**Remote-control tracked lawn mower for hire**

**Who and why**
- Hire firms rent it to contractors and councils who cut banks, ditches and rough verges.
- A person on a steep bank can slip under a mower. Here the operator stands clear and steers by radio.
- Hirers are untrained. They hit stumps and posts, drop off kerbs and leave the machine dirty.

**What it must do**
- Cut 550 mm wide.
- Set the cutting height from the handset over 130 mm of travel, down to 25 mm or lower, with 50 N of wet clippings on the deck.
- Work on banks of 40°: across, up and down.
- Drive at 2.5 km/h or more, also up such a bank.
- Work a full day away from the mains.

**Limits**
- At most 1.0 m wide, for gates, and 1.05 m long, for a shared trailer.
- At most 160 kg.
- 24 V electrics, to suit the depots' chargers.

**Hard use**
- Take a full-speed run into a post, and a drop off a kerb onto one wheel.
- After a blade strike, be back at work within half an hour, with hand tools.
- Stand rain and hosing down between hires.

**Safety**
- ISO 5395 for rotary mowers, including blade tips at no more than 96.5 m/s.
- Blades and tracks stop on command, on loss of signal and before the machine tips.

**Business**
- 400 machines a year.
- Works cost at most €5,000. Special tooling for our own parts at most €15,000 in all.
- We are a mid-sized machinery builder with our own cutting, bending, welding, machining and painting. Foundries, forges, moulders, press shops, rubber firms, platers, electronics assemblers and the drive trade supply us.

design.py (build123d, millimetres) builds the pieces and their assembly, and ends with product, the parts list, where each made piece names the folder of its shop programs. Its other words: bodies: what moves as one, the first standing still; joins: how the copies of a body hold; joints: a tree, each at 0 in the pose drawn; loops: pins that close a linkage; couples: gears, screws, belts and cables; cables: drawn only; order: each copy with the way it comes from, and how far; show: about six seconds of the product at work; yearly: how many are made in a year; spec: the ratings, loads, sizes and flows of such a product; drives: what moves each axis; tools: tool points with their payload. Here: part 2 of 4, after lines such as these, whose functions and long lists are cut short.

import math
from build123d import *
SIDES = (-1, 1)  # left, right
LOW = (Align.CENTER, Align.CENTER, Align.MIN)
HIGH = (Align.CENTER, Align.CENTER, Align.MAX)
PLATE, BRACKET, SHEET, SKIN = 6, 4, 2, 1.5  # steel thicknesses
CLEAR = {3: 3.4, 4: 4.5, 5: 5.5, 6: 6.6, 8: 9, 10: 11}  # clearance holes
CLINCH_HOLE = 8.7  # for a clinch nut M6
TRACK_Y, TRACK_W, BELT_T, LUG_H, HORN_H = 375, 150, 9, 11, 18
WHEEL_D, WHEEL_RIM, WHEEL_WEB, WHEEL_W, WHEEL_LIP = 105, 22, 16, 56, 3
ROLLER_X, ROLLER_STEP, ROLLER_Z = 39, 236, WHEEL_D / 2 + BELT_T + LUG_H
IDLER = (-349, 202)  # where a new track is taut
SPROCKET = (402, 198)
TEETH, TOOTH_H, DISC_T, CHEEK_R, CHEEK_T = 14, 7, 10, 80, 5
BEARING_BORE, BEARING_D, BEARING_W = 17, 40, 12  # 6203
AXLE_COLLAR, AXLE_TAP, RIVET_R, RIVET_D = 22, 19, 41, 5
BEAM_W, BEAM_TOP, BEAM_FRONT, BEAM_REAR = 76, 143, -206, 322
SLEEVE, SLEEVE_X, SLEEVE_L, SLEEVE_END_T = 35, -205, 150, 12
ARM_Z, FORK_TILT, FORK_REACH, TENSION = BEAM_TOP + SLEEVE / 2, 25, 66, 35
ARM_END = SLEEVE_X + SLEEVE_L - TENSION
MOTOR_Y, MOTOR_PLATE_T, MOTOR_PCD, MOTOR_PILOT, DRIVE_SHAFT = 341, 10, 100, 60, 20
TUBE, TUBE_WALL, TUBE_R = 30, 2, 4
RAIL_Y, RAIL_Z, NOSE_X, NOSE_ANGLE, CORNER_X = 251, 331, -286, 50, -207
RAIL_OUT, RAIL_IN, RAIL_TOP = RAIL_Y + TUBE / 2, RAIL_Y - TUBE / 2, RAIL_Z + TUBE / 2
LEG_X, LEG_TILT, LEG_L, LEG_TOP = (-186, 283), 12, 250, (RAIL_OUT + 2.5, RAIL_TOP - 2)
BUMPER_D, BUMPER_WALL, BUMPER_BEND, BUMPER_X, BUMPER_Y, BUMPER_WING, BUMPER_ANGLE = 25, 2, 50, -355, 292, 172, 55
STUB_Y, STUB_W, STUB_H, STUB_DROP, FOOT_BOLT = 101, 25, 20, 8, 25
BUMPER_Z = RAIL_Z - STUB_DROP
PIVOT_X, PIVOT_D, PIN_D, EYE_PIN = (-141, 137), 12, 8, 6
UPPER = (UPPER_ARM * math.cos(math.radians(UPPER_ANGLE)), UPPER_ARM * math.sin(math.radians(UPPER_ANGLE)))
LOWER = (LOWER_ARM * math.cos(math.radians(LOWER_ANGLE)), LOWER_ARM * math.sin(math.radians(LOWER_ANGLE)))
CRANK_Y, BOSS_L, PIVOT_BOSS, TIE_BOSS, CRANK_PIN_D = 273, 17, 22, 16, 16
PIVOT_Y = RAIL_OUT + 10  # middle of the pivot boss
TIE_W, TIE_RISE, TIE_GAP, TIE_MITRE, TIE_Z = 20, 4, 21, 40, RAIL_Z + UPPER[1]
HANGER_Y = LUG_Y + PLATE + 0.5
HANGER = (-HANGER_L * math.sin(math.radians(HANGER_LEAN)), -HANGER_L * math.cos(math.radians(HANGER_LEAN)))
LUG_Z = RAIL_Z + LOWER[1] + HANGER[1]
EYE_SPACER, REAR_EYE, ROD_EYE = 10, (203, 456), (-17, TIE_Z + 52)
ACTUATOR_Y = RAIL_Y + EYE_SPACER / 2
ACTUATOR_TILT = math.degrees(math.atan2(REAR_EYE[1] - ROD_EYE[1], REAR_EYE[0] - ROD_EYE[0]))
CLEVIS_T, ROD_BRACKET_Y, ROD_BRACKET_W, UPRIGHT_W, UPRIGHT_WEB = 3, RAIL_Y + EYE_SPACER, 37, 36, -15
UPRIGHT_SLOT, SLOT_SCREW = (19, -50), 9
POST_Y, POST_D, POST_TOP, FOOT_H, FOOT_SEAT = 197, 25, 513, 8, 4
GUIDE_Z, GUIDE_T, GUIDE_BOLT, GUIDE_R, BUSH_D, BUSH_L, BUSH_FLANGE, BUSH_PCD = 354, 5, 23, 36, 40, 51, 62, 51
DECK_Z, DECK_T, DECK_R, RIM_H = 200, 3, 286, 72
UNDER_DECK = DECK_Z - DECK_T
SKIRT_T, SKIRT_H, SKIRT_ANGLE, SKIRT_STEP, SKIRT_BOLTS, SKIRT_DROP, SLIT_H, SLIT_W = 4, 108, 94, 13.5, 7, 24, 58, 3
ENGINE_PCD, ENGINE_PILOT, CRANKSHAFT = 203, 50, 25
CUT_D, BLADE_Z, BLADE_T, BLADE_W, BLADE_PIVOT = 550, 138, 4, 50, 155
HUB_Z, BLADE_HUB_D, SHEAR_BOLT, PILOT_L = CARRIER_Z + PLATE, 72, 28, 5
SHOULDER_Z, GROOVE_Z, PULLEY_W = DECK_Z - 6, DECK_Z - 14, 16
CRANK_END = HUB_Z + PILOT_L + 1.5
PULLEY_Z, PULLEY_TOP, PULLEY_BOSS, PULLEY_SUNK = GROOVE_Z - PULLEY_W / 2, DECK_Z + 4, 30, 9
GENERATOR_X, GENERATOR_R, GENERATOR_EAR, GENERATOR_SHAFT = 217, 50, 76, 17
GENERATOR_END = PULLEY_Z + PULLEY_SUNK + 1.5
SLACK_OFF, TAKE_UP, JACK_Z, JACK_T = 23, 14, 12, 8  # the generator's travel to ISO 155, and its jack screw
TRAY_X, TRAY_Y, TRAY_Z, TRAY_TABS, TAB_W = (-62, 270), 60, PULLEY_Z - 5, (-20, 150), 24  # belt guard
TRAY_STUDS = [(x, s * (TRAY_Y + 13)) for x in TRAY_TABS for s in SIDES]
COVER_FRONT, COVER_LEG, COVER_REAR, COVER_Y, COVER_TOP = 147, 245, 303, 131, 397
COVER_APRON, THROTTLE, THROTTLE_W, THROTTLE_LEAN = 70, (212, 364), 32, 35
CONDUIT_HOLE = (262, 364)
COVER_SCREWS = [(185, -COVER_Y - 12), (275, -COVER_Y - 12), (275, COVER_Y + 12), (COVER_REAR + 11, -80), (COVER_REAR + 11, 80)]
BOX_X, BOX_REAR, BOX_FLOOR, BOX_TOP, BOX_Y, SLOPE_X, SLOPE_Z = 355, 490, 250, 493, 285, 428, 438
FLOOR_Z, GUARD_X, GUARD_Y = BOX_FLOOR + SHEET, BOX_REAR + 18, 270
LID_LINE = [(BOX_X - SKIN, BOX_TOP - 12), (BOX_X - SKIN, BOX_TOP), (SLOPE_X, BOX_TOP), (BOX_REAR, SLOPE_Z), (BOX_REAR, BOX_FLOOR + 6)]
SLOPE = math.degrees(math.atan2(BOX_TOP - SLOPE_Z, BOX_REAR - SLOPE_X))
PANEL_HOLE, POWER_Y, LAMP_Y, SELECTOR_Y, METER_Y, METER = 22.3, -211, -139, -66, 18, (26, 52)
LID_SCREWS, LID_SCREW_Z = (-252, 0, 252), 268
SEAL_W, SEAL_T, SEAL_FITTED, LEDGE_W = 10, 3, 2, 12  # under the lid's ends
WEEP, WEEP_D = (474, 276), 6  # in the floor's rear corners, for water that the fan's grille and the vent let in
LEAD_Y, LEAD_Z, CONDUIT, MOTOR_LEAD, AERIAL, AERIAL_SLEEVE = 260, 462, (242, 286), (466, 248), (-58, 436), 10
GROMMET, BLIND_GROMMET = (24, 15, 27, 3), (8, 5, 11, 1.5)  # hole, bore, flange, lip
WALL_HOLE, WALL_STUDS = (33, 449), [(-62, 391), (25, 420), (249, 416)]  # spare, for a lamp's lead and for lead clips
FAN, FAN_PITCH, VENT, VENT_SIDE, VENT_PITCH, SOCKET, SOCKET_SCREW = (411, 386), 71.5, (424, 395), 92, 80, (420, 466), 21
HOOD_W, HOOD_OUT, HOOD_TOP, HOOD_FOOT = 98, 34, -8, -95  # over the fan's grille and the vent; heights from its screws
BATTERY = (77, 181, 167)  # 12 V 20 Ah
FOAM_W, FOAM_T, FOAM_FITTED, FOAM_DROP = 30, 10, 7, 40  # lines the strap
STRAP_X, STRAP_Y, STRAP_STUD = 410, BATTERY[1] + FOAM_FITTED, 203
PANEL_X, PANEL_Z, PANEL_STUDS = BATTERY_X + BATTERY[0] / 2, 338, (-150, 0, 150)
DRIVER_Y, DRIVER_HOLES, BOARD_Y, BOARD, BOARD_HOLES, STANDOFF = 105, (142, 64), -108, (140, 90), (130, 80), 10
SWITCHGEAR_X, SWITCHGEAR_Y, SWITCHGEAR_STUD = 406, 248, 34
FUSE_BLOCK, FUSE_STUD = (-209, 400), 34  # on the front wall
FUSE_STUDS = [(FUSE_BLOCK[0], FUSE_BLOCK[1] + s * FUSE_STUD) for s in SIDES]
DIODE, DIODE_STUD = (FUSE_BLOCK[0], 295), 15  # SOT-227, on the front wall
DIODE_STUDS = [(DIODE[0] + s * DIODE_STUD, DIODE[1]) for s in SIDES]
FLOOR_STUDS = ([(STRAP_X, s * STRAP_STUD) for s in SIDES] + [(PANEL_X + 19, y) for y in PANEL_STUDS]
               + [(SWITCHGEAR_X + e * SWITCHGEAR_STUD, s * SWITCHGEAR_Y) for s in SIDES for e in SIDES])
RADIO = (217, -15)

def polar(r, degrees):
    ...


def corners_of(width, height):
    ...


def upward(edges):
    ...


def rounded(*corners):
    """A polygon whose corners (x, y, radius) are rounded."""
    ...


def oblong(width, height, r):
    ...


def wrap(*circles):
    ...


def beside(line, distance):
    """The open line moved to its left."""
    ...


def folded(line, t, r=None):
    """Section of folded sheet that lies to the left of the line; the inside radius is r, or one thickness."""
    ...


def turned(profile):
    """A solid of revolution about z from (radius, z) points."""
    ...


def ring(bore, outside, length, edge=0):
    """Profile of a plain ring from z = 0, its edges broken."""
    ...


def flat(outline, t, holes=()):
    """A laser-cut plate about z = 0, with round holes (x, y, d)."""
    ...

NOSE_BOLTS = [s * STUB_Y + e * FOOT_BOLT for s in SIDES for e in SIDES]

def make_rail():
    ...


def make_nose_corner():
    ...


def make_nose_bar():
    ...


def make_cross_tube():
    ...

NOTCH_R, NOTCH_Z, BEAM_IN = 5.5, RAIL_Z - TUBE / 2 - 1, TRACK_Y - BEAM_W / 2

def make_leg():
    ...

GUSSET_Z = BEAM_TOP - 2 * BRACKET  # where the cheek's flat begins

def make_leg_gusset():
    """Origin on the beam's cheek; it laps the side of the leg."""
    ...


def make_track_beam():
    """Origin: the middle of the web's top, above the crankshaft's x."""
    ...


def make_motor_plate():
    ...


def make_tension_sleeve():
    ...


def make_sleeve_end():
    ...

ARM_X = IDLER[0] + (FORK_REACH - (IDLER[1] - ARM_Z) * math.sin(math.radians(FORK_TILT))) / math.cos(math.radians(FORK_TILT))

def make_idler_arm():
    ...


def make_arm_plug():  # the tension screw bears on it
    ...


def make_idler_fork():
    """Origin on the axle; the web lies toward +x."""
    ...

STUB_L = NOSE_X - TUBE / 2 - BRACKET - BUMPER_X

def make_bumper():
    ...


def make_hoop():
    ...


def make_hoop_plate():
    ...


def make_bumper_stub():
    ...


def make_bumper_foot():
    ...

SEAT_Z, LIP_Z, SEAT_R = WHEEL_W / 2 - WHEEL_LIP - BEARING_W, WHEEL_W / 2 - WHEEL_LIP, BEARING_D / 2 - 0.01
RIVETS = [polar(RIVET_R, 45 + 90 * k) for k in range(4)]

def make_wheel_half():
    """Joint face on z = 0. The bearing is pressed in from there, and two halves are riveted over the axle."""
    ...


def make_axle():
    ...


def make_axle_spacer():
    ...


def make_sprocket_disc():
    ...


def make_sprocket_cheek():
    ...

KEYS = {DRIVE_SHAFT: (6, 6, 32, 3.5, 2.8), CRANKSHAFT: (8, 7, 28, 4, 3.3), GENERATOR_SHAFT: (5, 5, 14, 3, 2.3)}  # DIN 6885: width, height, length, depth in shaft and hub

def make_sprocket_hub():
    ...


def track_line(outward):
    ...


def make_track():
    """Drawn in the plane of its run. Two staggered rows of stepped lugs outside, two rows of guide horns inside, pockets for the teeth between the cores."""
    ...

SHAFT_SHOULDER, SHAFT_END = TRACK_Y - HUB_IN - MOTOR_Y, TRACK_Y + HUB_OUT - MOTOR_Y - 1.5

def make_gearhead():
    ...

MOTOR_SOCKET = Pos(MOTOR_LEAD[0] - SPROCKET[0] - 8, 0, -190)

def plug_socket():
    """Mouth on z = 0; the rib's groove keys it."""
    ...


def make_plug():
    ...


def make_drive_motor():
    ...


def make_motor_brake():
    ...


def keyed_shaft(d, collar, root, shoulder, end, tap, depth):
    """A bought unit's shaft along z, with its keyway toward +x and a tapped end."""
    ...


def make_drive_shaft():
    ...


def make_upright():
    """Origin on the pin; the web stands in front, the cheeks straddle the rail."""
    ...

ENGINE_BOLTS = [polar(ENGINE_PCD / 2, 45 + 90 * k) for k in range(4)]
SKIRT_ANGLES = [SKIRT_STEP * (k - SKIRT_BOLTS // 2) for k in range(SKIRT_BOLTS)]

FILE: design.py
def make_belt_guard():
    """Origin under the deck on the crankshaft. A tray that shuts belt and pulleys off from the blades; its open corners drain it."""
    (front, rear), floor, corner = TRAY_X, TRAY_Z - UNDER_DECK, 2 * SHEET + 0.5
    with BuildPart() as guard:
        with BuildSketch(Plane.YZ.offset(front + corner)):
            add(folded([(-TRAY_Y, 0), (-TRAY_Y, floor), (TRAY_Y, floor), (TRAY_Y, 0)], SHEET))
        extrude(amount=rear - front - 2 * corner)
        with BuildSketch(Plane.XZ):
            add(folded([(front, 0), (front, floor), (rear, floor), (rear, 0)], SHEET))
        extrude(amount=TRAY_Y - corner, both=True)
        with Locations([(x, 0, 0) for x in TRAY_TABS]):
            Box(TAB_W + 2 * SHEET, 3 * TRAY_Y, 3 * SHEET, align=HIGH, mode=Mode.SUBTRACT)  # reliefs
        with BuildSketch(*[Plane.YZ.offset(x) for x in TRAY_TABS]):
            add(folded([(-TRAY_Y - TAB_W, -SHEET), (-TRAY_Y, -SHEET), (-TRAY_Y, floor), (TRAY_Y, floor), (TRAY_Y, -SHEET), (TRAY_Y + TAB_W, -SHEET)], SHEET))
        extrude(amount=TAB_W / 2, both=True)
        Cylinder(BLADE_HUB_D / 2 + 2, -floor, align=HIGH, mode=Mode.SUBTRACT)
        with Locations(TRAY_STUDS):
            Cylinder(3.5, SHEET, align=HIGH, mode=Mode.SUBTRACT)
    return guard.part


def make_jack_lug():
    return flat(wrap((0, 0, 11), (-15, -JACK_Z, 0), (15, -JACK_Z, 0)), JACK_T, [(0, 0, 8)])


GENERATOR_SOCKET = Pos(46, 10, 153) * Rot(-90, 0, 0)


def make_generator():
    with BuildPart() as generator:
        with BuildSketch():
            add(wrap((0, -GENERATOR_EAR, 12), (0, 0, GENERATOR_R)))
            add(wrap((0, GENERATOR_EAR, 12), (0, 0, GENERATOR_R)))
            with Locations([(0, s * GENERATOR_EAR) for s in SIDES]):
                Circle(4, mode=Mode.SUBTRACT)
        extrude(amount=16)
        Cylinder(GENERATOR_R, 140, align=LOW)
        with Locations((0, 0, 45)):
            Cylinder(GENERATOR_R + 4, 45, align=LOW)  # stator pack
        with Locations((0, 0, 98), (0, 0, 20)):
            with PolarLocations(GENERATOR_R, 20):
                Box(8, 6, 21, align=LOW, mode=Mode.SUBTRACT)
        with Locations((0, 22, 140)):
            Box(66, 76, 14, align=LOW)  # regulator
            with GridLocations(9, 0, 8, 1):
                Box(3, 76, 28, align=LOW)
        add(GENERATOR_SOCKET * plug_socket())
        Cylinder(11.05, 30, align=LOW, mode=Mode.SUBTRACT)
        Cylinder(PULLEY_BOSS / 2 + 2, PULLEY_TOP - DECK_Z + 2, align=LOW, mode=Mode.SUBTRACT)
    return generator.part


def make_generator_shaft():
    return keyed_shaft(GENERATOR_SHAFT, 22, 30, PULLEY_TOP - DECK_Z, GENERATOR_END - DECK_Z, 8, 18)


def make_generator_cover():
    """Origin on the deck at the crankshaft. Three walls stand on the deck; the right one is cut away in front, under an apron."""
    high, corner = COVER_TOP - DECK_Z, 2 * SHEET + 0.5
    with BuildPart() as cover:
        with BuildSketch(Plane.YZ.offset(COVER_FRONT)):
            add(folded([(COVER_Y + 22, SHEET), (COVER_Y, SHEET), (COVER_Y, high), (-COVER_Y, high), (-COVER_Y, SHEET), (-COVER_Y - 22, SHEET)], SHEET))
        extrude(amount=COVER_REAR - corner - COVER_FRONT)
        with BuildSketch(Plane.XZ):
            add(rounded((COVER_FRONT - 1, -1), (COVER_LEG, -1), (COVER_LEG, high - COVER_APRON, 20), (COVER_FRONT - 1, high - COVER_APRON)))
        extrude(amount=-2 * COVER_Y, mode=Mode.SUBTRACT)
        with BuildSketch(Plane.XZ):
            add(folded([(COVER_REAR - 20, high - SHEET), (COVER_REAR - SHEET, high - SHEET), (COVER_REAR - SHEET, 0), (COVER_REAR + 19, 0)], SHEET))
        extrude(amount=COVER_Y - corner, both=True)
        with BuildSketch(Plane.XY.offset(high)):  # clear of the fuel tank
            Polygon((COVER_FRONT, -COVER_Y + 8), (COVER_FRONT + 17, -COVER_Y + 36), (COVER_FRONT + 17, COVER_Y - 36), (COVER_FRONT, COVER_Y - 8), align=None)
        extrude(amount=-SHEET, mode=Mode.SUBTRACT)
        with BuildSketch(Plane.YZ.offset(COVER_REAR)):
            with Locations((0, high - 60)):
                with GridLocations(14, 0, 11, 1):
                    SlotOverall(64, 6, rotation=90)
        extrude(amount=-SHEET, mode=Mode.SUBTRACT)
        with Locations(COVER_SCREWS):
            Cylinder(CLEAR[6] / 2, SHEET, align=LOW, mode=Mode.SUBTRACT)
        for (x, z), d in ((CONDUIT_HOLE, GROMMET[0]), (THROTTLE, CLEAR[6])):
            with Locations((x, COVER_Y, z - DECK_Z)):
                Cylinder(d / 2, 4 * SHEET, rotation=(90, 0, 0), mode=Mode.SUBTRACT)
    return cover.part


# Throttle control: origin on its bolt at the cover's apron, drawn in the side view; it stands out toward -z
def make_throttle_housing():
    high = COVER_TOP - THROTTLE[1]
    with BuildPart() as housing:
        with BuildSketch():
            add(rounded((-36, -30, 5), (36, -30, 5), (36, high + 6, 30), (-36, high + 6, 30)))
        extrude(amount=-THROTTLE_W)
        fillet(housing.faces().sort_by(Axis.Z)[0].edges(), 3)
        with Locations((0, high, 0)):
            Box(44, 3, 8, align=(Align.CENTER, Align.MIN, Align.MIN))  # lip over the cover, against turning
            Box(44, 3, 16, align=(Align.CENTER, Align.MIN, Align.MAX))
        with Locations((0, -12, -THROTTLE_W / 2)):
            Box(64, 70, 6.2, align=(Align.CENTER, Align.MIN, Align.CENTER), mode=Mode.SUBTRACT)
        with Locations([(-14, y, -THROTTLE_W) for y in (-20, -13)]):
            Box(34, 2, 2, mode=Mode.SUBTRACT)
        with Locations((-36, -18, -THROTTLE_W / 2)):
            Cylinder(4, 16, rotation=(0, 90, 0))  # cable stop
        Cylinder(CLEAR[6] / 2, THROTTLE_W, align=HIGH, mode=Mode.SUBTRACT)
    return housing.part


def make_throttle_lever():
    with BuildPart() as lever:
        with BuildSketch():
            add(wrap((0, 0, 10), (0, 70, 4)))
            Circle(CLEAR[6] / 2, mode=Mode.SUBTRACT)
        extrude(amount=3, both=True)
        with Locations((0, 70, -4)):
            Cylinder(6.5, 50)
    return lever.part


# Vertical-shaft engine: origin on the crankshaft in the mounting face, cylinder toward -x
COWL_Z, COWL_TOP, FILTER_Z, FILTER_H, TANK_Z, GRIP_ANGLE = 125, 198, 104, 69, 116, 48
RECOIL_EARS = [polar(101.5, a) for a in range(0, 360, 60)]
ENGINE_SOCKET = Pos(2, 141, 48) * Rot(0, 90, 0)  # on the starter


def make_crankcase():
    with BuildPart() as case:
        with BuildSketch():
            Circle(88)
            for x, y in ENGINE_BOLTS:
                add(wrap((0, 0, 40), (x, y, 13)))
            with Locations(ENGINE_BOLTS):
                Circle(4, mode=Mode.SUBTRACT)
        extrude(amount=20)
        Cylinder(ENGINE_PILOT / 2, 4, align=HIGH)
        add(turned([(0, 20), (78, 20), (84, 46), (88, 46), (88, 54), (84, 54), (84, COWL_Z), (0, COWL_Z)]))
        with Locations((-135, -12, 82)):
            Box(136, 66, 62)  # cylinder and head
            with GridLocations(9, 0, 12, 1):
                Box(3, 104, 2 * (COWL_Z - 82))
        with Locations((-122, -98, FILTER_Z)):
            Box(46, 108, 38, align=HIGH)  # carburettor
        with Locations((-122, -122, FILTER_Z - 38)):
            Cylinder(19, 24, align=HIGH)
        with Locations((-140, 58, 84)):
            Cylinder(15, 76, rotation=(90, 0, 0))  # exhaust port
        with Locations((-8, 104, COWL_Z)):
            Cylinder(28, 92, align=HIGH)  # starter motor
        add(ENGINE_SOCKET * plug_socket())
        with Locations((102, 0, TANK_Z)):
            Box(60, 130, 8, align=HIGH)  # tank shelf
        add(Solid.make_cylinder(9, 80, Plane((30, 66, 36), z_dir=(20, 66, 38))))
        with Locations((50, 132, 66)):
            Cylinder(10, 96, align=LOW)  # oil filler
        with Locations((0, 0, -5)):
            Cylinder(15.05, 45, align=LOW, mode=Mode.SUBTRACT)
    return case.part


def make_valve_cover():
    with BuildPart() as cover:
        with Locations((-203, -22, 84)):
            Box(30, 84, 52, align=(Align.MAX, Align.CENTER, Align.CENTER))
        fillet(cover.edges().filter_by(Axis.X) + cover.faces().sort_by(Axis.X)[0].edges(), 12)
        with BuildSketch(Plane.YZ.offset(-203)):
            with Locations((-22, 84)):
                RectangleRounded(100, 62, 9)
        extrude(amount=-4)
        with BuildSketch(Plane.YZ.offset(-207)):
            with Locations([(y - 22, z + 84) for y, z in corners_of(88, 50)]):
                RegularPolygon(4.6, 6)
        extrude(amount=-4)
    return cover.part


def cowl_side(rise):
    with BuildSketch(Plane.XZ) as side:
        add(rounded((130, COWL_Z), (130, COWL_TOP + rise), (-100, COWL_TOP + rise, 250 + rise), (-236, COWL_TOP - 32 + rise), (-236, COWL_Z)))
    return side.sketch


def cowl_plan():
    return Pos(0, 0, COWL_Z) * wrap((0, 0, 108), (-80, 42, 62), (-191, 52, 26), (-191, -52, 26), (-80, -42, 62))


def make_cowl():
    with BuildPart() as cowl:
        extrude(cowl_plan(), amount=100)
        extrude(cowl_side(0), amount=120, both=True, mode=Mode.INTERSECT)
        walls = [face for face in cowl.faces() if abs(face.normal_at().Z) < 0.1]
        fillet([edge for wall in walls for edge in wall.edges() if edge.bounding_box().min.Z > COWL_Z + 20], 10)
        for rise, outline in ((2.5, rounded((-197, -38, 6), (-72, -80), (-72, 80), (-197, 38, 6))), (5, rounded((-172, 0, 6), (-84, -58), (-84, 58))), (7.5, rounded((-146, 0, 6), (-100, -34), (-100, 34)))):
            panel = extrude(cowl_side(rise), amount=120, both=True, mode=Mode.PRIVATE) & extrude(Pos(0, 0, COWL_Z + 20) * outline, amount=100, mode=Mode.PRIVATE)
            add(panel.cut(Solid.make_cylinder(110, 300)))  # stepped arrow on the bonnet
        with Locations([(*p, COWL_TOP) for p in RECOIL_EARS]):
            Cylinder(8, 11, align=HIGH)
        with Locations([(x, s * 86, COWL_TOP - 5) for x in (-66, -76, -86) for s in SIDES]):
            Box(4, 12, 10, align=LOW, mode=Mode.SUBTRACT)
    return cowl.part


def make_recoil_housing():
    """Origin on the cowl's top."""
    sector = lambda r0, r1, a0, a1: upward([Edge.make_line(polar(r0, a0), polar(r1, a0)), Edge.make_three_point_arc(polar(r1, a0), polar(r1, (a0 + a1) / 2), polar(r1, a1)),
                                            Edge.make_line(polar(r1, a1), polar(r0, a1)), Edge.make_three_point_arc(polar(r0, a1), polar(r0, (a0 + a1) / 2), polar(r0, a0))])
    crown = [sector(r, r + 6.5, a + 1.8, a + 16.2) for r in (32, 41, 50, 59) for a in range(0, 360, 18)]
    flank = [sector(r, r + 2.9, a + k * 12 + 7, a + k * 12 + 17) for r in (77.5, 81.5, 85.5, 89.5) for a in range(0, 360, 60) for k in range(4) if (a, k) != (0, 3)]
    with BuildPart() as housing:
        add(turned([(0, 39), (28, 39), (29, 37), (76, 37, 7), (95, 4), (99, 4, 1.5), (99, 0), (93, 0), (74, 34), (26, 34), (26, 24), (66, 24), (66, 0), (0, 0)]))
        with Locations(RECOIL_EARS):
            Cylinder(8, 4, align=LOW)
        add(Solid.make_cylinder(8, 26, Plane((*polar(76, GRIP_ANGLE), 22), z_dir=polar(1, GRIP_ANGLE))))  # rope guide
        add([Solid.extrude(Pos(0, 0, 33) * slot, (0, 0, 7)) for slot in crown] + [Solid.extrude(Pos(0, 0, 3) * slot, (0, 0, 37)) for slot in flank], mode=Mode.SUBTRACT, clean=False)
    return housing.part


def make_starter_grip():
    with BuildPart() as grip:
        with BuildSketch():
            add(rounded((0, -6), (18, -8, 8), (20, -38, 4), (34, -38, 6), (34, 38, 6), (20, 38, 4), (18, 8, 8), (0, 6)))
        extrude(amount=8, both=True)
        fillet(grip.faces().filter_by(Plane.XY).edges(), 3)
    return grip.part


def make_fuel_tank():
    with BuildPart() as tank:
        with BuildSketch(Plane.XY.offset(TANK_Z)):
            add(rounded((66, -128, 22), (140, -128, 24), (140, 128, 24), (66, 128, 22)))
        extrude(amount=70)
        fillet(tank.faces().sort_by(Axis.Z)[-1].edges(), 12)
        with BuildSketch(Plane.XY.offset(TANK_Z + 24)):  # weld seam
            add(rounded((63.5, -130, 24), (142, -130, 26), (142, 130, 26), (63.5, 130, 24)))
        extrude(amount=4)
        with Locations((103, -97, TANK_Z + 50)):
            Cylinder(25, 26, align=LOW)
        Cylinder(109, 300, align=LOW, mode=Mode.SUBTRACT)
    return tank.part


def fluted_cap(d, high, flutes):
    with BuildPart() as cap:
        add(turned([(0, 0), (d / 2, 0), (d / 2, high, 3), (d / 3, high), (d / 3, high - 1), (0, high - 1)]))
        with Locations((0, 0, 4)):
            with PolarLocations(d * 0.6, flutes):
                Cylinder(d * 0.15, high, align=LOW, mode=Mode.SUBTRACT)
    return cap.part


def make_air_filter():
    plan = lambda grow: wrap((-191, -115, 28 + grow), (-184, -146, 28 + grow), (-100, -150, 26 + grow), (-96, -136, 24 + grow))
    with BuildPart() as box:
        extrude(Pos(0, 0, FILTER_Z) * plan(0), amount=FILTER_H)
        fillet(box.faces().sort_by(Axis.Z)[-1].edges(), 18)
        extrude(Pos(0, 0, FILTER_Z + 14) * plan(2.5), amount=7)
    return box.part


def make_muffler():
    with BuildPart() as muffler:
        with BuildSketch(Plane.XY.offset(48)):
            add(rounded((-176, 96, 20), (-116, 96, 10), (-52, 114, 14), (-52, 156, 20), (-176, 156, 26)))
        extrude(amount=76)
        fillet(muffler.faces().filter_by(Plane.XY).edges(), 9)
        with Locations([(x, 156, 86) for x in range(-140, -75, 12)]):
            Box(5, 4, 40, mode=Mode.SUBTRACT)
    return muffler.part


def make_muffler_shroud():
    with BuildPart() as shroud:
        with BuildSketch(Plane.XY.offset(COWL_Z + 2)):
            add(rounded((-184, 60), (-24, 60), (-24, 112), (-60, 138, 30), (-184, 138, 18)))
        extrude(amount=38)
        fillet(shroud.faces().sort_by(Axis.Z)[-1].edges(), 8)
        extrude(cowl_plan(), amount=100, mode=Mode.SUBTRACT)
    return shroud.part


def make_crankshaft():
    return keyed_shaft(CRANKSHAFT, 30, 40, SHOULDER_Z - DECK_Z, CRANK_END - DECK_Z, 10, 28)


# ---------------------------------------------------------------- control box

def on_slope(y):
    """A place on the lid's slope: z outward, x down the slope."""
    return Pos((SLOPE_X + BOX_REAR) / 2, y, (BOX_TOP + SLOPE_Z) / 2) * Rot(0, SLOPE, 0)


def make_box_body():
    with BuildPart() as body:
        with BuildSketch(Plane.XZ):
            add(folded([(BOX_X, BOX_TOP - 2 * SKIN), (BOX_X, BOX_FLOOR), (BOX_REAR - SKIN, BOX_FLOOR), (BOX_REAR - SKIN, LID_SCREW_Z + 13)], SHEET))
        extrude(amount=BOX_Y - SHEET, both=True)
        with BuildSketch(Plane.YZ.offset(BOX_X)):
            for place, d in ([((s * LEAD_Y, LEAD_Z), GROMMET[0]) for s in SIDES] + [(CONDUIT, GROMMET[0]), (AERIAL, AERIAL_SLEEVE + 0.3), (WALL_HOLE, BLIND_GROMMET[0])]
                             + [(p, 4) for p in FUSE_STUDS + DIODE_STUDS + WALL_STUDS]):
                with Locations(place):
                    Circle(d / 2)
        extrude(amount=SHEET, mode=Mode.SUBTRACT)
        with BuildSketch(Plane.XY.offset(BOX_FLOOR)):
            with Locations([(MOTOR_LEAD[0], s * MOTOR_LEAD[1]) for s in SIDES]):
                Circle(GROMMET[0] / 2)
            with Locations(FLOOR_STUDS):
                Circle(3)
            with Locations([(WEEP[0], s * WEEP[1]) for s in SIDES]):
                Circle(WEEP_D / 2)
        extrude(amount=SHEET, mode=Mode.SUBTRACT)
        with Locations([(BOX_REAR, y, LID_SCREW_Z) for y in LID_SCREWS]):
            Cylinder(CLINCH_HOLE / 2, 10, rotation=(0, 90, 0), mode=Mode.SUBTRACT)
    return body.part


def box_end():
    _, front, ridge, eave, rear = beside(LID_LINE, -SKIN)
    return rounded((BOX_X, BOX_FLOOR, 2 * SHEET), (rear[0], BOX_FLOOR, 2 * SHEET), (*eave, SKIN), (*ridge, SKIN), (*front, SKIN))


_, LEDGE_RIDGE, LEDGE_EAVE, LEDGE_REAR = beside(LID_LINE[1:], -SKIN - SEAL_FITTED)
LEDGE_LINE = [(BOX_X + SHEET, LEDGE_RIDGE[1]), LEDGE_RIDGE, LEDGE_EAVE, (LEDGE_REAR[0], LID_SCREW_Z + 14)]


def make_seal_ledge():
    """Welded inside each end of the box, from the front wall to the floor's rear flange."""
    with BuildPart() as ledge:
        with BuildSketch(Plane.XZ):
            add(folded(LEDGE_LINE[::-1], SKIN))
        extrude(amount=LEDGE_W / 2, both=True)
    return ledge.part


def make_lid_seal():
    """On the ledge; drawn at its free thickness."""
    with BuildPart() as seal:
        with BuildSketch(Plane.XZ):
            add(folded(LEDGE_LINE, SEAL_T, 2 * SKIN))
        extrude(amount=SEAL_W / 2, both=True)
    return seal.part


def about(centre, offsets):
    return [(centre[0] + x, centre[1] + y) for x, y in offsets]


FAN_SCREWS, VENT_SCREWS = about(FAN, corners_of(FAN_PITCH, FAN_PITCH)), about(VENT, corners_of(VENT_PITCH, VENT_PITCH))
SOCKET_SCREWS = about(SOCKET, [(s * SOCKET_SCREW, -5) for s in SIDES])


def make_fan_end():
    with BuildSketch() as outline:
        add(box_end())
        with Locations(FAN):
            with PolarLocations(0, 16):
                add(wrap((16, 0, 1.6), (34, 0, 4.4)), mode=Mode.SUBTRACT)
    return flat(outline.sketch, SHEET, [(*p, CLEAR[4]) for p in FAN_SCREWS + [FAN]])


def make_vent_end():
    with BuildSketch() as outline:
        add(box_end())
        with Locations(VENT):
            RectangleRounded(VENT_PITCH - 6, VENT_PITCH - 6, 10, mode=Mode.SUBTRACT)
    return flat(outline.sketch, SHEET, [(*SOCKET, PANEL_HOLE)] + [(*p, CLEAR[4]) for p in VENT_SCREWS + SOCKET_SCREWS])


VENT_T, MAT_T = 1, 6


def make_vent():
    with BuildSketch() as outline:
        RectangleRounded(VENT_SIDE, VENT_SIDE, 4)
        with GridLocations(0, 4.6, 1, 15):
            SlotOverall(VENT_PITCH - 6, 2.4, mode=Mode.SUBTRACT)
    return flat(outline.sketch, VENT_T, [(*p, CLEAR[4]) for p in corners_of(VENT_PITCH, VENT_PITCH)])


def make_hood():
    """Origin on the wall between its two screws; it stands out toward +y and is open below."""
    side, corner = HOOD_W / 2, 2 * SKIN + 0.5
    with BuildPart() as hood:
        with BuildSketch(Plane.YZ):
            add(folded([(0, 8), (0, HOOD_TOP), (HOOD_OUT - SKIN, HOOD_TOP), (HOOD_OUT - SKIN, HOOD_FOOT)], SKIN))
        extrude(amount=side - corner, both=True)
        with BuildSketch(Plane.XY.offset(HOOD_FOOT)):
            add(folded([(side, 0), (side, HOOD_OUT), (-side, HOOD_OUT), (-side, 0)], SKIN))
        extrude(amount=HOOD_TOP - 2 - HOOD_FOOT)
        with Locations((0, HOOD_OUT / 2, HOOD_TOP)):
            Box(HOOD_W, HOOD_OUT - 2 * corner, SKIN, align=LOW)  # eaves over the sides
        with BuildSketch(Plane.XZ):  # slots, for the fan's screws and the vent's
            with Locations([(s * (VENT_PITCH + FAN_PITCH) / 4, 0) for s in SIDES]):
                SlotCenterToCenter((VENT_PITCH - FAN_PITCH) / 2, CLEAR[4])
        extrude(amount=2 * SKIN, both=True, mode=Mode.SUBTRACT)
    return hood.part


def make_filter_mat():
    return flat(oblong(VENT_PITCH + 4, VENT_PITCH + 4, 22), MAT_T)


def make_lid():
    with BuildPart() as lid:
        with BuildSketch(Plane.XZ):
            add(folded(LID_LINE[::-1], SKIN))
        extrude(amount=BOX_Y + 2, both=True)
        with Locations([on_slope(y) for y in (POWER_Y, LAMP_Y, SELECTOR_Y)]):
            Cylinder(PANEL_HOLE / 2, 6, mode=Mode.SUBTRACT)
        with Locations(on_slope(METER_Y)):
            Box(METER[0] + 0.3, METER[1] + 0.3, 6, mode=Mode.SUBTRACT)
        with Locations([(BOX_REAR, y, LID_SCREW_Z) for y in LID_SCREWS]):
            Cylinder(CLEAR[6] / 2 + 0.2, 6, rotation=(0, 90, 0), mode=Mode.SUBTRACT)
    return lid.part


def make_motor_guard():
    line = [(BOX_REAR, LID_SCREW_Z + 11), (BOX_REAR, BOX_FLOOR + 2), (GUARD_X, BOX_FLOOR - 16), (GUARD_X, 174), (470, 136), (420, 136)]
    with BuildPart() as guard:
        with BuildSketch(Plane.XZ):
            add(folded(line, SKIN))
        extrude(amount=GUARD_Y, both=True)
        with Locations([(BOX_REAR, y, LID_SCREW_Z) for y in LID_SCREWS]):
            Cylinder(CLEAR[6] / 2 + 0.2, 6, rotation=(0, 90, 0), mode=Mode.SUBTRACT)
    return guard.part


def make_battery_strap():
    top, foot = BATTERY[2] + FOAM_FITTED, STRAP_STUD + 11
    with BuildPart() as strap:
        with BuildSketch(Plane.YZ):
            add(folded([(-foot, 0), (-STRAP_Y, 0), (-STRAP_Y, top), (STRAP_Y, top), (STRAP_Y, 0), (foot, 0)], SHEET))
        extrude(amount=20, both=True)
        with Locations([(0, s * STRAP_STUD) for s in SIDES]):
            Cylinder(3.5, SHEET, align=LOW, mode=Mode.SUBTRACT)
    return strap.part


def make_battery_foam():
    """Origin under the strap's top; drawn at its free thickness."""
    half = [(STRAP_Y - FOAM_T, -FOAM_T), (STRAP_Y - FOAM_T, -FOAM_DROP), (STRAP_Y, -FOAM_DROP), (STRAP_Y, 0, SHEET)]
    with BuildPart() as foam:
        with BuildSketch(Plane.YZ):
            add(rounded(*half, *[(-y, *rest) for y, *rest in half[::-1]]))
        extrude(amount=FOAM_W / 2, both=True)
    return foam.part


DRIVER_STUDS, BOARD_POSTS = about((DRIVER_Y, PANEL_Z), corners_of(*DRIVER_HOLES)), about((BOARD_Y, PANEL_Z), corners_of(*BOARD_HOLES))


def make_electrics_plate():
    with BuildPart() as plate:
        with BuildSketch(Plane.XZ):
            add(folded([(PANEL_X, PANEL_Z + 52), (PANEL_X, FLOOR_Z), (PANEL_X + 30, FLOOR_Z)], SHEET))
        extrude(amount=BATTERY[1] + 2, both=True)
        with BuildSketch(Plane.YZ.offset(PANEL_X)):
            with Locations(DRIVER_STUDS):
                Circle(2)
            with Locations(BOARD_POSTS):
                Circle(2.1)
        extrude(amount=SHEET, mode=Mode.SUBTRACT)
        with Locations([(PANEL_X + 19, y, FLOOR_Z) for y in PANEL_STUDS]):
            Cylinder(3.5, SHEET, align=LOW, mode=Mode.SUBTRACT)
    return plate.part


BOARD_T = 1.6


def make_relay_board():
    with BuildPart() as board:
        with BuildSketch():
            Rectangle(*BOARD)
            with Locations(corners_of(*BOARD_HOLES)):
                Circle(1.6, mode=Mode.SUBTRACT)
        extrude(amount=BOARD_T)
    return board.part


def make_battery():
    with BuildPart() as battery:
        Box(*BATTERY, align=LOW)
        fillet(battery.edges().filter_by(Axis.Z) + battery.faces().sort_by(Axis.Z)[-1].edges(), 3)
        with Locations([(-26, s * 76, BATTERY[2]) for s in SIDES]):
            Box(18, 22, 12, align=HIGH, mode=Mode.SUBTRACT)
            Box(12, 3, 12, align=HIGH)  # flag terminals
    return battery.part


def make_motor_driver():
    with BuildPart() as driver:
        Box(DRIVER_HOLES[0] + 12, DRIVER_HOLES[1] + 20, 3, align=LOW)
        Box(DRIVER_HOLES[0] - 18, DRIVER_HOLES[1] + 20, 22, align=LOW)
        with Locations((0, -8, 22)):
            with GridLocations(9, 0, 14, 1):
                Box(3, 60, 14, align=LOW)
        with Locations((0, 34, 22)):
            Box(110, 14, 10, align=LOW)  # terminals: battery, motors, signal
        with Locations(corners_of(*DRIVER_HOLES)):
            Cylinder(CLEAR[4] / 2, 3, align=LOW, mode=Mode.SUBTRACT)
    return driver.part


def make_receiver():
    with BuildPart() as receiver:
        Box(28, 48, 14, align=LOW)
        fillet(receiver.edges().filter_by(Axis.Z), 3)
        with Locations((0, 17, 14)):
            Box(23, 9, 6, align=HIGH, mode=Mode.SUBTRACT)  # servo pins
    return receiver.part


def switchgear(high, posts):
    with BuildPart() as unit:
        with BuildSketch():
            RectangleRounded(2 * SWITCHGEAR_STUD + 18, 36, 6)
            with Locations([(s * SWITCHGEAR_STUD, 0) for s in SIDES]):
                Circle(CLEAR[6] / 2, mode=Mode.SUBTRACT)
        extrude(amount=3)
        Box(44, 36, high, align=LOW)
        with Locations([(x, 0, high) for x in posts]):
            Cylinder(4, 10, align=LOW)
    return unit.part

CONTACTOR_H, CONTACTOR_POSTS, FUSE_H, FUSE_POSTS = 62, (-13, 13), 22, (-16, 0, 16)


def make_bypass_diode():
    with BuildPart() as diode:
        with BuildSketch():
            RectangleRounded(2 * DIODE_STUD + 8, 25, 4)
            with Locations([(s * DIODE_STUD, 0) for s in SIDES]):
                Circle(CLEAR[4] / 2, mode=Mode.SUBTRACT)
        extrude(amount=3)
        Box(18, 25, 9, align=LOW)
        with Locations([(0, s * 6.5, 9) for s in SIDES]):
            Box(16, 8, 3, align=LOW)  # terminals
    return diode.part


def make_fuse_block():
    with BuildPart() as block:
        with BuildSketch():
            RectangleRounded(40, 2 * FUSE_STUD + 12, 5)
            with Locations([(0, s * FUSE_STUD) for s in SIDES]):
                Circle(CLEAR[4] / 2, mode=Mode.SUBTRACT)
        extrude(amount=3)
        Box(40, 52, 22, align=LOW)
        with Locations([(0, k * 14, 22) for k in (-1, 0, 1)]):
            Box(19, 5, 8, align=LOW)  # blade fuses
    return block.part


def make_fan():
    """Outlet face on z = 0."""
    with BuildPart() as fan:
        with BuildSketch():
            RectangleRounded(80, 80, 4)
            Circle(38.2, mode=Mode.SUBTRACT)
            with Locations(corners_of(FAN_PITCH, FAN_PITCH)):
                Circle(2.15, mode=Mode.SUBTRACT)
        extrude(amount=25)
        Cylinder(17.5, 23, align=LOW)
        with PolarLocations(28, 4, 45):
            Box(24, 4, 3, align=LOW)
        with Locations((0, 0, 13)):
            with PolarLocations(26, 7):
                Box(20, 20, 1.2, rotation=(40, 0, 0))
    return fan.part


def barrel(depth):
    """Behind the panel: a thread M22 x 1.5, then the contacts."""
    return [(0, -depth), (9.5, -depth), (9.5, -14), (11, -14), (11, 0)]


def make_power_button():
    return turned(barrel(34) + [(12.5, 0), (12.5, 1), (11, 2.5), (8.5, 2.5), (8.5, 1.5), (8, 1.5), (8, 2.8, 0.6), (0, 2.8)])


def make_lamp_body():
    return turned(barrel(34) + [(12.5, 0), (12.5, 1), (11, 3), (8.5, 3), (8.5, 1), (0, 1)])


def make_lamp_lens():
    return turned([(0, 1), (8.5, 1), (8.5, 5.5, 2.4), (0, 5.5)])


def make_selector_head():
    return turned(barrel(38) + [(15, 0), (15, 9, 2), (11.5, 9), (11.5, 6), (0, 6)])


def make_selector_handle():
    with BuildPart() as handle:
        add(turned([(0, 6), (11.5, 6), (11.5, 12, 1.5), (0, 12)]))
        with BuildSketch(Plane.XY.offset(10)):
            SlotOverall(28, 7)
        extrude(amount=10)
    return handle.part


GASKET_T, GASKET_GROOVE = 2, 1.6  # under the meter's bezel


def make_meter_gasket():
    with BuildPart() as gasket:
        with BuildSketch(Plane.XY.offset(GASKET_GROOVE)):
            Rectangle(METER[0] + 4, METER[1] + 4)
            Rectangle(*METER, mode=Mode.SUBTRACT)
        extrude(amount=-GASKET_T)
    return gasket.part


def make_meter():
    with BuildPart() as meter:
        Box(METER[0] + 6, METER[1] + 6, 3, align=LOW)
        Box(METER[0] + 5, METER[1] + 5, GASKET_GROOVE, align=LOW, mode=Mode.SUBTRACT)
        Box(*METER, GASKET_GROOVE, align=LOW)
        Box(*METER, 18, align=HIGH)
        with Locations((-2, 0, 3)):
            Box(12, 40, 0.8, align=HIGH, mode=Mode.SUBTRACT)
        with Locations((9, 2, 3), (9, 15, 3)):
            Cylinder(2.5, 0.8, align=LOW)
        with BuildSketch(Plane.YZ):  # spring catches
            for s in SIDES:
                add(rounded((s * METER[1] / 2, -SKIN), (s * (METER[1] / 2 + 0.6), -SKIN), (s * METER[1] / 2, -8)))
        extrude(amount=5, both=True)
        with Locations([(0, s * (METER[1] / 2 - 2), -18) for s in SIDES]):
            Box(METER[0], 2, 17.5, align=LOW, mode=Mode.SUBTRACT)
    return meter.part


def make_aerial():
    """The sleeve of its lead passes through the wall, and stays clear of the batteries' way out."""
    return turned([(0, -SHEET - 0.5), (AERIAL_SLEEVE / 2, -SHEET - 0.5), (AERIAL_SLEEVE / 2, 0), (16, 0), (16, 14, 3), (0, 14)])


def make_charge_socket():
    """Origin on the wall's inner face; its capped nose passes through the wall toward +z."""
    ears = [(s * SOCKET_SCREW, -5) for s in SIDES]
    with BuildPart() as socket:
        with BuildSketch():
            add(wrap((0, 0, 14), (*ears[0], 6), (*ears[1], 6)))
            with Locations(ears):
                Circle(CLEAR[4] / 2, mode=Mode.SUBTRACT)
        extrude(amount=-3)
        add(turned([(0, -20), (11, -20), (11, 10, 2), (0, 10)]))
    return socket.part


# Transmitter: origin under its feet, face toward -x
RADIO_T, STICK, STICK_SUNK, SCREEN_Z, BROW_Z, BROW_LEAN = 46, (42, 97), 9, 35, 146, 40


def make_radio_case():
    half = [(64, 5, 12), (73, 44, 40), (75, 138, 14), (54, 152, 20), (28, 156, 10), (20, 168, 9)]
    brow = polar(40, 90 - BROW_LEAN)
    with BuildPart() as case:
        with BuildSketch(Plane.YZ) as outline:
            add(rounded(*half, *[(-y, z, r) for y, z, r in half[::-1]]))
        extrude(amount=RADIO_T / 2, both=True)
        fillet(case.faces().filter_by(Plane.YZ).edges(), 8)
        with BuildSketch(Plane.XZ):  # the brow leans back
            add(rounded((-RADIO_T / 2, BROW_Z), (brow[0] - RADIO_T / 2, BROW_Z + brow[1]), (-RADIO_T / 2, BROW_Z + brow[1])))
        extrude(amount=80, both=True, mode=Mode.SUBTRACT)
        with BuildSketch(Plane.YZ.offset(3)):  # seam of the two shells
            Rectangle(160, 360)
            add(offset(outline.sketch_local, -0.8, mode=Mode.PRIVATE), mode=Mode.SUBTRACT)
        extrude(amount=0.8, mode=Mode.SUBTRACT)
        with Locations([(-6, s * 44, 0) for s in SIDES] + [(13, s * 44, 0) for s in SIDES]):
            Cylinder(6.5, 8, align=LOW)
        well = turned([(0, 1), (27, 1), (27, 0), (22, 6 - STICK_SUNK), (22, -STICK_SUNK), (0, -STICK_SUNK)])
        add([Pos(-RADIO_T / 2, s * STICK[0], STICK[1]) * Rot(0, -90, 0) * well for s in SIDES], mode=Mode.SUBTRACT)
        with Locations([(-RADIO_T / 2, s * 70, z) for s in SIDES for z in (34, 43, 52)]):
            Box(22, 22, 3, rotation=(0, 0, 45), mode=Mode.SUBTRACT)  # grip ribs
        with Locations([(-RADIO_T / 2, s * y, z) for s in SIDES for y, z in ((44, 63), (58, 140))]):
            Cylinder(2, 6, rotation=(0, 90, 0), mode=Mode.SUBTRACT)  # screw wells
    return case.part


def make_gimbal():
    with BuildPart() as gimbal:
        Cylinder(22, 6, align=LOW)
        with Locations((0, 0, 6)):
            Box(24, 28, 3, align=HIGH, mode=Mode.SUBTRACT)
        add(turned([(0, 0), (7, 0), (7, 6), (2, 11), (2, 18), (4, 18), (4, 29, 1), (0, 29)]))
    return gimbal.part


def pad(outline, buttons, d):
    with BuildPart() as keys:
        extrude(outline, amount=1.2)
        if buttons:
            with Locations(buttons):
                Cylinder(d / 2, 3, align=LOW)
    return keys.part


def make_toggle():
    return turned([(0, 0), (5, 0), (5, 3), (3, 3), (3, 7), (1.3, 7), (2, 20, 1.5), (0, 20)])


def make_radio_handle():
    with BuildPart() as handle:
        with BuildLine() as path:
            FilletPolyline((0, -38, 0), (20, -38, 0), (20, -38, 36), (20, 38, 36), (20, 38, 0), (0, 38, 0), radius=7)
        with BuildSketch(Plane((0, -38, 0), z_dir=(1, 0, 0))):
            Circle(2)
        sweep(path=path.line)
    return handle.part


# ---------------------------------------------------------------- standard parts

FLATS = {4: 7, 6: 10, 8: 13, 10: 16, 12: 18}
WASHERS = {6: (6.4, 12, 1.6), 8: (8.4, 16, 1.6), 10: (10.5, 20, 2), 12: (13, 24, 2.5)}  # ISO 7089
LARGE_WASHERS = {6: (6.4, 18, 1.6), 10: (10.5, 30, 2.5)}  # DIN 9021
THICK_WASHER = (8.4, 23, 4)  # DIN 6340
FLANGED = {6: (10, 14.2, 6.6), 8: (13, 18, 8.1), 10: (15, 22.3, 9.2)}  # DIN 6921: flats, flange, height


def shank(d, length):
    return [(0, -length), (d / 2 - 0.6, -length), (d / 2, 0.6 - length), (d / 2, 0)]


def hexagon(flats, z0, z1):
    with BuildPart() as head:
        with BuildSketch(Plane.XY.offset(z0)):
            RegularPolygon(flats / 2, 6, major_radius=False)
        extrude(amount=z1 - z0)
        add(turned([(0, z0), (flats * 0.6, z0), (flats * 0.6, z1 - flats * 0.07), (flats * 0.48, z1), (0, z1)]), mode=Mode.INTERSECT)
    return head.part


def make_bolt(d, length):
    with BuildPart() as bolt:
        add(turned(shank(d, length) + [(0, 0)]))
        add(hexagon(FLATS[d], 0, {6: 4, 8: 5.3, 10: 6.4, 12: 7.5}[d]))
    return bolt.part


def make_flange_bolt(d, length):
    flats, flange, high = FLANGED[d]
    with BuildPart() as bolt:
        add(turned(shank(d, length) + [(flange / 2, 0), (flange / 2, 1.2), (flats / 2 - 0.5, 2.6), (0, 2.6)]))
        add(hexagon(flats, 1, high))
    return bolt.part


def make_nut(d, high, flange=0):
    with BuildPart() as nut:
        add(hexagon(FLANGED[d][0] if flange else FLATS[d], 0, high))
        if flange:
            add(turned([(0, 0), (flange / 2, 0), (flange / 2, 1.2), (d / 2 + 1, 2.6), (0, 2.6)]))
        Cylinder(d / 2, high, align=LOW, mode=Mode.SUBTRACT)
    return nut.part


def make_lock_nut(d):
    thread_h, high = {4: (3.2, 5), 6: (5.2, 7)}[d]
    with BuildPart() as nut:
        add(make_nut(d, thread_h))
        add(turned([(d / 2, thread_h), (0.47 * FLATS[d], thread_h), (0.4 * FLATS[d], high), (d / 2, high)]))
    return nut.part


def make_pan_screw(d, length):
    head, high = {3: (5.6, 2.4), 4: (8, 3.1), 6: (12, 4.6)}[d]
    with BuildPart() as screw:
        add(turned(shank(d, length) + [(head / 2, 0), (head / 2, high, high * 0.55), (0, high)]))
        with Locations((0, 0, high)):
            with PolarLocations(0, 2, angular_range=180):
                Box(d, 0.8, high * 0.6, align=HIGH, mode=Mode.SUBTRACT)
    return screw.part


def socket_screw(profile, top, key):
    with BuildPart() as screw:
        add(turned(profile))
        with BuildSketch(Plane.XY.offset(top)):
            RegularPolygon(key / 2, 6, major_radius=False)
        extrude(amount=-0.65 * key, mode=Mode.SUBTRACT)
    return screw.part


def make_cap_screw(d, length):
    head, key = {5: (8.5, 4), 10: (16, 8)}[d]
    return socket_screw(shank(d, length) + [(head / 2, 0), (head / 2, d, 0.1 * d), (0, d)], d, key)


def make_blade_screw():
    return socket_screw(shank(10, 30)[:-1] + [(5, -6.2), (11.2, 0), (0, 0)], 0, 6)


def make_rivet():
    """As set, with a round head at each end."""
    with BuildPart() as rivet:
        with BuildSketch(Plane.XZ):
            with BuildLine():
                Polyline((4.35, 0), (RIVET_D / 2, 0), (RIVET_D / 2, -WHEEL_WEB), (4.35, -WHEEL_WEB))
                TangentArc((0, 3), (4.35, 0), tangent=(1, 0))
                TangentArc((0, -WHEEL_WEB - 3), (4.35, -WHEEL_WEB), tangent=(1, 0))
                Line((0, 3), (0, -WHEEL_WEB - 3))
            make_face()
        revolve(axis=Axis.Z)
    return rivet.part


def make_clinch_nut():
    return turned([(3, -0.9), (CLINCH_HOLE / 2, -0.9), (CLINCH_HOLE / 2, 0), (5.5, 0), (5.5, 4), (3, 4)])


def make_stud(d, length):
    return turned([(0, 0), (d / 2, 0), (d / 2, length - 0.6), (d / 2 - 0.6, length), (0, length)])


def make_clevis_pin(d, length, hole_at):
    head, high, hole = {6: (10, 2, 1.6), 8: (14, 3, 2), 12: (20, 4, 3.2)}[d]
    with BuildPart() as pin:
        add(turned(shank(d, length) + [(head / 2, 0), (head / 2, high - 0.8), (head / 2 - 0.8, high), (0, high)]))
        with Locations((0, 0, -hole_at)):
            Cylinder(hole / 2, d, rotation=(0, 90, 0), mode=Mode.SUBTRACT)
    return pin.part


def make_r_clip(wire_d, length, pin):
    grip, loop, bend, y = (pin + wire_d) / 2 + 0.05, 2.4 * wire_d, 2 * wire_d, 3.2 * wire_d
    x = math.sqrt((grip + bend) ** 2 - y ** 2)
    back = -x - math.sqrt((bend + loop) ** 2 - (y - loop) ** 2)
    f, g, tip = loop / (loop + bend), grip / (grip + bend), length + back - loop - wire_d / 2
    with BuildPart() as clip:
        with BuildLine() as wire:
            Line((tip, 0), (back, 0))
            a = TangentArc((back, 0), (back + f * (-x - back), loop + f * (y - loop)), tangent=(-1, 0))
            b = TangentArc(a @ 1, (-g * x, g * y), tangent=a % 1)
            c = TangentArc(b @ 1, (g * x, g * y), tangent=b % 1)
            TangentArc(c @ 1, (x + 0.77 * bend, y - 0.64 * bend), tangent=c % 1)
        with BuildSketch(Plane((tip, 0, 0), z_dir=(-1, 0, 0))):
            Circle(wire_d / 2)
        sweep(path=wire.line)
    return clip.part


def make_flanged_bush(d, length, flange):
    return turned([(d / 2 + 0.02, 1), (flange / 2, 1), (flange / 2, 0), (d / 2 + 1, 0), (d / 2 + 1, 1.5 - length), (d / 2 + 0.7, 1 - length), (d / 2 + 0.02, 1 - length)])


def make_linear_bush():
    """Plain, in the outer size of LMF25: the flange's seat on z = 0, the body above it."""
    bore, r, flange = POST_D / 2 + 0.02, BUSH_D / 2, BUSH_FLANGE / 2
    with BuildPart() as bush:
        add(turned([(bore, -7), (bore + 1, -8), (flange, -8), (flange, 0), (r, 0), (r, BUSH_L - 0.8), (r - 0.8, BUSH_L), (bore + 1, BUSH_L), (bore, BUSH_L - 1)]))
        with Locations(down(0, 0, -8)):
            with PolarLocations(BUSH_PCD / 2, 4, 45):
                CounterBoreHole(2.75, 4.5, 5.1, 8)
    return bush.part


def make_key(shaft):
    width, high, length, _, _ = KEYS[shaft]
    with BuildPart() as key:
        with BuildSketch():
            SlotOverall(length, width)
        extrude(amount=high)
        chamfer(key.faces().filter_by(Plane.XY).edges(), 0.3)
    return key.part


def make_grommet(hole, bore, outside, lip, lead=None):
    """With a lead's diameter, it is closed by a skin that hugs that lead."""
    a, b, c, inner, outer = bore / 2, hole / 2, outside / 2, 0.2 * lip, 0.4 * lip
    skin = [] if lead is None else [(a, -1.5), (lead / 2, -1.5), (lead / 2, -0.5), (a, -0.5)]
    return turned([(a, lip, inner), (c, lip, outer), (c, 0, outer), (b, 0), (b, -SHEET), (c, -SHEET, outer), (c, -SHEET - lip, outer), (a, -SHEET - lip, inner), *skin])


TIE_STRAP, TIE_HEAD = (7.6, 1.6), (11.8, 12, 7.6)


def make_cable_tie(bundle):
    """Closed round a bundle along y."""
    r, (width, t) = bundle / 2, TIE_STRAP
    with BuildPart() as tie:
        with Locations((-r - t / 2, 0, -r - TIE_HEAD[2] / 2)):
            Box(*TIE_HEAD)
            fillet(tie.edges().filter_by(Axis.Z), TIE_HEAD[0] / 5)
            fillet(tie.faces().sort_by(Axis.Z)[0].edges(), t / 3)
            Box(2 * t, width + 0.6, TIE_HEAD[2], mode=Mode.SUBTRACT)
            Box(t, width, TIE_HEAD[2])  # the tail, cut flush
        with BuildSketch(Plane.XZ):
            Circle(r + t)
            Rectangle(r + t, r + t, align=Align.MAX)
            Circle(r, mode=Mode.SUBTRACT)
            Rectangle(r, r, align=Align.MAX, mode=Mode.SUBTRACT)
        extrude(amount=width / 2, both=True)
    return tie.part


# ---------------------------------------------------------------- places

def upright_at(x, y, z, angle=0):
    """For what is drawn in the side view: its x and y lie along x and z."""
    return Pos(x, y, z) * Rot(90, 0, 0) * Rot(0, 0, angle)


def outward(s, x, y, z):
    """z points out of side s, at y from the middle."""
    return Pos(x, s * y, z) * Rot(-90 * s, 0, 0)


def inward(s, x, y, z):
    return Pos(x, s * y, z) * Rot(90 * s, 0, 0)


def rearward(x, y, z):
    """z points to the rear, x to the right and y up."""
    return Plane((x, y, z), x_dir=(0, 1, 0), z_dir=(1, 0, 0)).location


def forward(x, y, z):
    return Plane((x, y, z), x_dir=(0, -1, 0), z_dir=(-1, 0, 0)).location


def down(x, y, z):
    return Pos(x, y, z) * Rot(180, 0, 0)


def in_keyway(shaft, z):
    """On a shaft along z, toward +x."""
    return Pos(shaft / 2 - KEYS[shaft][3], 0, z) * Rot(0, 90, 0)


def copies(piece, places):
    return [place * piece for place in places]


WRAP_MIDDLE = track_line(0)[0] @ 0.5 - Vector(SPROCKET)  # one tooth stands there
TOOTH = math.degrees(math.atan2(WRAP_MIDDLE.Y, WRAP_MIDDLE.X))
WHEELS = [(s, *p) for s in SIDES for p in [IDLER] + [(ROLLER_X + k * ROLLER_STEP, ROLLER_Z) for k in (-1, 0, 1)]]
WHEEL_ENDS = [Pos(0, s * TRACK_Y) * outward(e, x, 0, z) for s, x, z in WHEELS for e in SIDES]
DRIVES = [outward(s, SPROCKET[0], MOTOR_Y, SPROCKET[1]) for s in SIDES]
CRANKS = [(s, x) for s in SIDES for x in PIVOT_X]
PIVOTS = [(s, x, RAIL_Z) for s, x in CRANKS]
TIE_PINS = [(s, x + UPPER[0], TIE_Z) for s, x in CRANKS]
CRANK_PINS = [(s, x + LOWER[0], RAIL_Z + LOWER[1]) for s, x in CRANKS]
LUG_PINS = [(s, x + HANGER[0], LUG_Z) for s, x, _ in CRANK_PINS]
EYES = [(s, *eye, y + w / 2, w) for s in SIDES for eye, y, w in ((REAR_EYE, RAIL_Y, UPRIGHT_W), (ROD_EYE, ROD_BRACKET_Y, ROD_BRACKET_W))]  # side, x, z, outer face, width
ACTUATORS = [Pos(REAR_EYE[0], s * ACTUATOR_Y, REAR_EYE[1]) * Rot(0, -ACTUATOR_TILT, 0) for s in SIDES]
TIE_OUT, LUG_OUT, PIVOT_OUT = CRANK_Y + TIE_W / 2 + BRACKET, HANGER_Y + PLATE / 2 + 0.1, PIVOT_Y + 10
PIN_HOLES = {"pivot": 54.5, "tie": 31.5, "lug": 16.5, "eye": 41.8}  # from the head to the cross hole, to ISO 2341
FRAME_BOLTS = [outward(s, e * GUIDE_BOLT, RAIL_OUT, RAIL_Z) for s in SIDES for e in SIDES] + [rearward(NOSE_X + TUBE / 2, y, RAIL_Z) for y in NOSE_BOLTS]
ON_DECK, ON_GENERATOR = Pos(0, 0, DECK_Z), Pos(GENERATOR_X, 0, DECK_Z)
BLADES = [Rot(0, 0, 90 - 90 * s) * Pos(BLADE_PIVOT, 0) for s in SIDES]
SLOT_SCREWS = [(REAR_EYE[0] + UPRIGHT_SLOT[0], REAR_EYE[1] + UPRIGHT_SLOT[1] + s * SLOT_SCREW) for s in SIDES]
SKIRT_SCREWS = [Rot(0, 0, a) * forward(-DECK_R, 0, DECK_Z - SKIRT_DROP) for a in SKIRT_ANGLES]
ON_RADIO = Pos(*RADIO, COVER_TOP)
RADIO_FRONT = lambda y, z: ON_RADIO * forward(-RADIO_T / 2, y, z)
SCREW_HEAD_X, SLEEVE_FACE, PANEL_FACE = ARM_END + 100, SLEEVE_X + SLEEVE_L + SLEEVE_END_T, PANEL_X + SHEET
BEHIND_GROMMET, TIED = SHEET + GROMMET[3] + TIE_HEAD[1] / 2 + 0.5, Rot(-90, 0, 0)  # a cable tie there takes the pull

if __name__ == "__main__":
    assembly = Compound(children=[
        *copies(make_rail(), [Pos(0, s * RAIL_Y, RAIL_Z) * Rot(90 - 90 * s, 0, 0) for s in SIDES]),  # Rail
        *copies(make_nose_corner(), [Pos(CORNER_X, s * RAIL_Y, RAIL_Z) * Rot(90 - 90 * s, 0, 0) * Rot(0, 0, 180 + NOSE_ANGLE) for s in SIDES]),  # Nose corner
        Pos(NOSE_X, 0, RAIL_Z) * Rot(0, 0, -90) * make_nose_bar(),  # Nose bar-1
        Pos(BOX_X - TUBE / 2, 0, RAIL_Z) * Rot(0, 0, 90) * make_cross_tube(),  # Cross tube-1
        *copies(make_leg(), [Pos(x, s * LEG_TOP[0], LEG_TOP[1]) * Rot(0, 0, 90 - 90 * s) * Rot(LEG_TILT, 0, 0) * Rot(0, 90, 0) * Pos(0, -TUBE / 2) for s in SIDES for x in LEG_X]),  # Leg
        *copies(make_track_beam(), [Pos(0, s * TRACK_Y, BEAM_TOP) for s in SIDES]),  # Track beam
        *copies(make_leg_gusset(), [way(x + e * (TUBE + BRACKET) / 2, s * BEAM_IN, GUSSET_Z) for s, way in zip(SIDES, (forward, rearward)) for x in LEG_X for e in SIDES]),  # Leg gusset
        *copies(make_motor_plate(), [upright_at(SPROCKET[0], s * (MOTOR_Y + MOTOR_PLATE_T / 2), SPROCKET[1]) for s in SIDES]),  # Motor plate
        *copies(make_tension_sleeve(), [Pos(SLEEVE_X, s * TRACK_Y, ARM_Z) for s in SIDES]),  # Tension sleeve
        *copies(make_sleeve_end(), [rearward(SLEEVE_X + SLEEVE_L + SLEEVE_END_T / 2, s * TRACK_Y, ARM_Z) for s in SIDES]),  # Sleeve end
        *copies(make_upright(), [Pos(REAR_EYE[0], s * RAIL_Y, REAR_EYE[1]) for s in SIDES]),  # Upright
        *copies(make_pan_screw(6, 12), [outward(-1, x, RAIL_Y + UPRIGHT_W / 2, z) for x, z in SLOT_SCREWS]),  # Slot screw
        Pos(BUMPER_X, 0, BUMPER_Z) * make_bumper(),  # Bumper-1
        rearward(BUMPER_X, 0, BUMPER_Z) * make_hoop(),  # Hoop-1
        rearward(BUMPER_X, 0, BUMPER_Z) * make_hoop_plate(),  # Hoop plate-1
        *copies(make_bumper_stub(), [upright_at(BUMPER_X, s * STUB_Y, BUMPER_Z) for s in SIDES]),  # Bumper stub
        *copies(make_bumper_foot(), [rearward(BUMPER_X + STUB_L + BRACKET / 2, s * STUB_Y, RAIL_Z) for s in SIDES]),  # Bumper foot

        *copies(make_track(), [upright_at(0, s * TRACK_Y, 0) for s in SIDES]),  # Track
        *copies(make_wheel_half(), WHEEL_ENDS),  # Wheel half
        *copies(make_rivet(), [upright_at(x, s * TRACK_Y, z) * Pos(*p, WHEEL_WEB / 2) for s, x, z in WHEELS for p in RIVETS]),  # Wheel rivet
        *copies(make_axle(), [upright_at(x, s * TRACK_Y, z) for s, x, z in WHEELS]),  # Axle
        *copies(turned(ring(BEARING_BORE, 24.4, BEARING_W)), [end * Pos(0, 0, SEAT_Z) for end in WHEEL_ENDS]),  # Bearing inner ring
        *copies(turned(ring(24.6, BEARING_D, BEARING_W)), [end * Pos(0, 0, SEAT_Z) for end in WHEEL_ENDS]),  # Bearing outer ring
        *copies(make_axle_spacer(), [end * Pos(0, 0, LIP_Z) for end in WHEEL_ENDS]),  # Axle spacer
        *copies(turned(ring(*WASHERS[10])), [end * Pos(0, 0, BEAM_W / 2) for end in WHEEL_ENDS]),  # Axle washer
        *copies(make_bolt(10, 20), [end * Pos(0, 0, BEAM_W / 2 + WASHERS[10][2]) for end in WHEEL_ENDS]),  # Axle bolt
        *copies(make_idler_arm(), [upright_at(ARM_X, s * TRACK_Y, ARM_Z) for s in SIDES]),  # Idler arm
        *copies(make_arm_plug(), [rearward(ARM_END - PLATE / 2, s * TRACK_Y, ARM_Z) for s in SIDES]),  # Arm plug
        *copies(make_idler_fork(), [Pos(IDLER[0], s * TRACK_Y, IDLER[1]) * Rot(0, FORK_TILT, 0) for s in SIDES]),  # Idler fork
        *copies(make_bolt(12, 100), [rearward(SCREW_HEAD_X, s * TRACK_Y, ARM_Z) for s in SIDES]),  # Tension screw
        *copies(turned(ring(*WASHERS[12])), [rearward(SLEEVE_FACE, s * TRACK_Y, ARM_Z) for s in SIDES]),  # Tension washer
        *copies(make_nut(12, 10.8), [rearward(SLEEVE_FACE + WASHERS[12][2], s * TRACK_Y, ARM_Z) for s in SIDES]),  # Tension nut
        *copies(make_gearhead(), DRIVES),  # Gearhead
        *copies(make_drive_motor(), DRIVES),  # Drive motor
        *copies(make_motor_brake(), DRIVES),  # Motor brake
        *copies(make_plug(), [d * MOTOR_SOCKET for d in DRIVES]),  # Motor plug
        *copies(make_drive_shaft(), DRIVES),  # Drive shaft
        *copies(make_key(DRIVE_SHAFT), [d * in_keyway(DRIVE_SHAFT, (SHAFT_SHOULDER + SHAFT_END) / 2) for d in DRIVES]),  # Sprocket key
        *copies(make_sprocket_hub(), [d * Pos(0, 0, SHAFT_SHOULDER) for d in DRIVES]),  # Sprocket hub
        *copies(make_sprocket_disc(), [upright_at(SPROCKET[0], s * TRACK_Y, SPROCKET[1], TOOTH) for s in SIDES]),  # Sprocket disc
        *copies(make_sprocket_cheek(), [upright_at(SPROCKET[0], s * TRACK_Y + e * (DISC_T + CHEEK_T) / 2, SPROCKET[1], TOOTH) for s in SIDES for e in SIDES]),  # Sprocket cheek
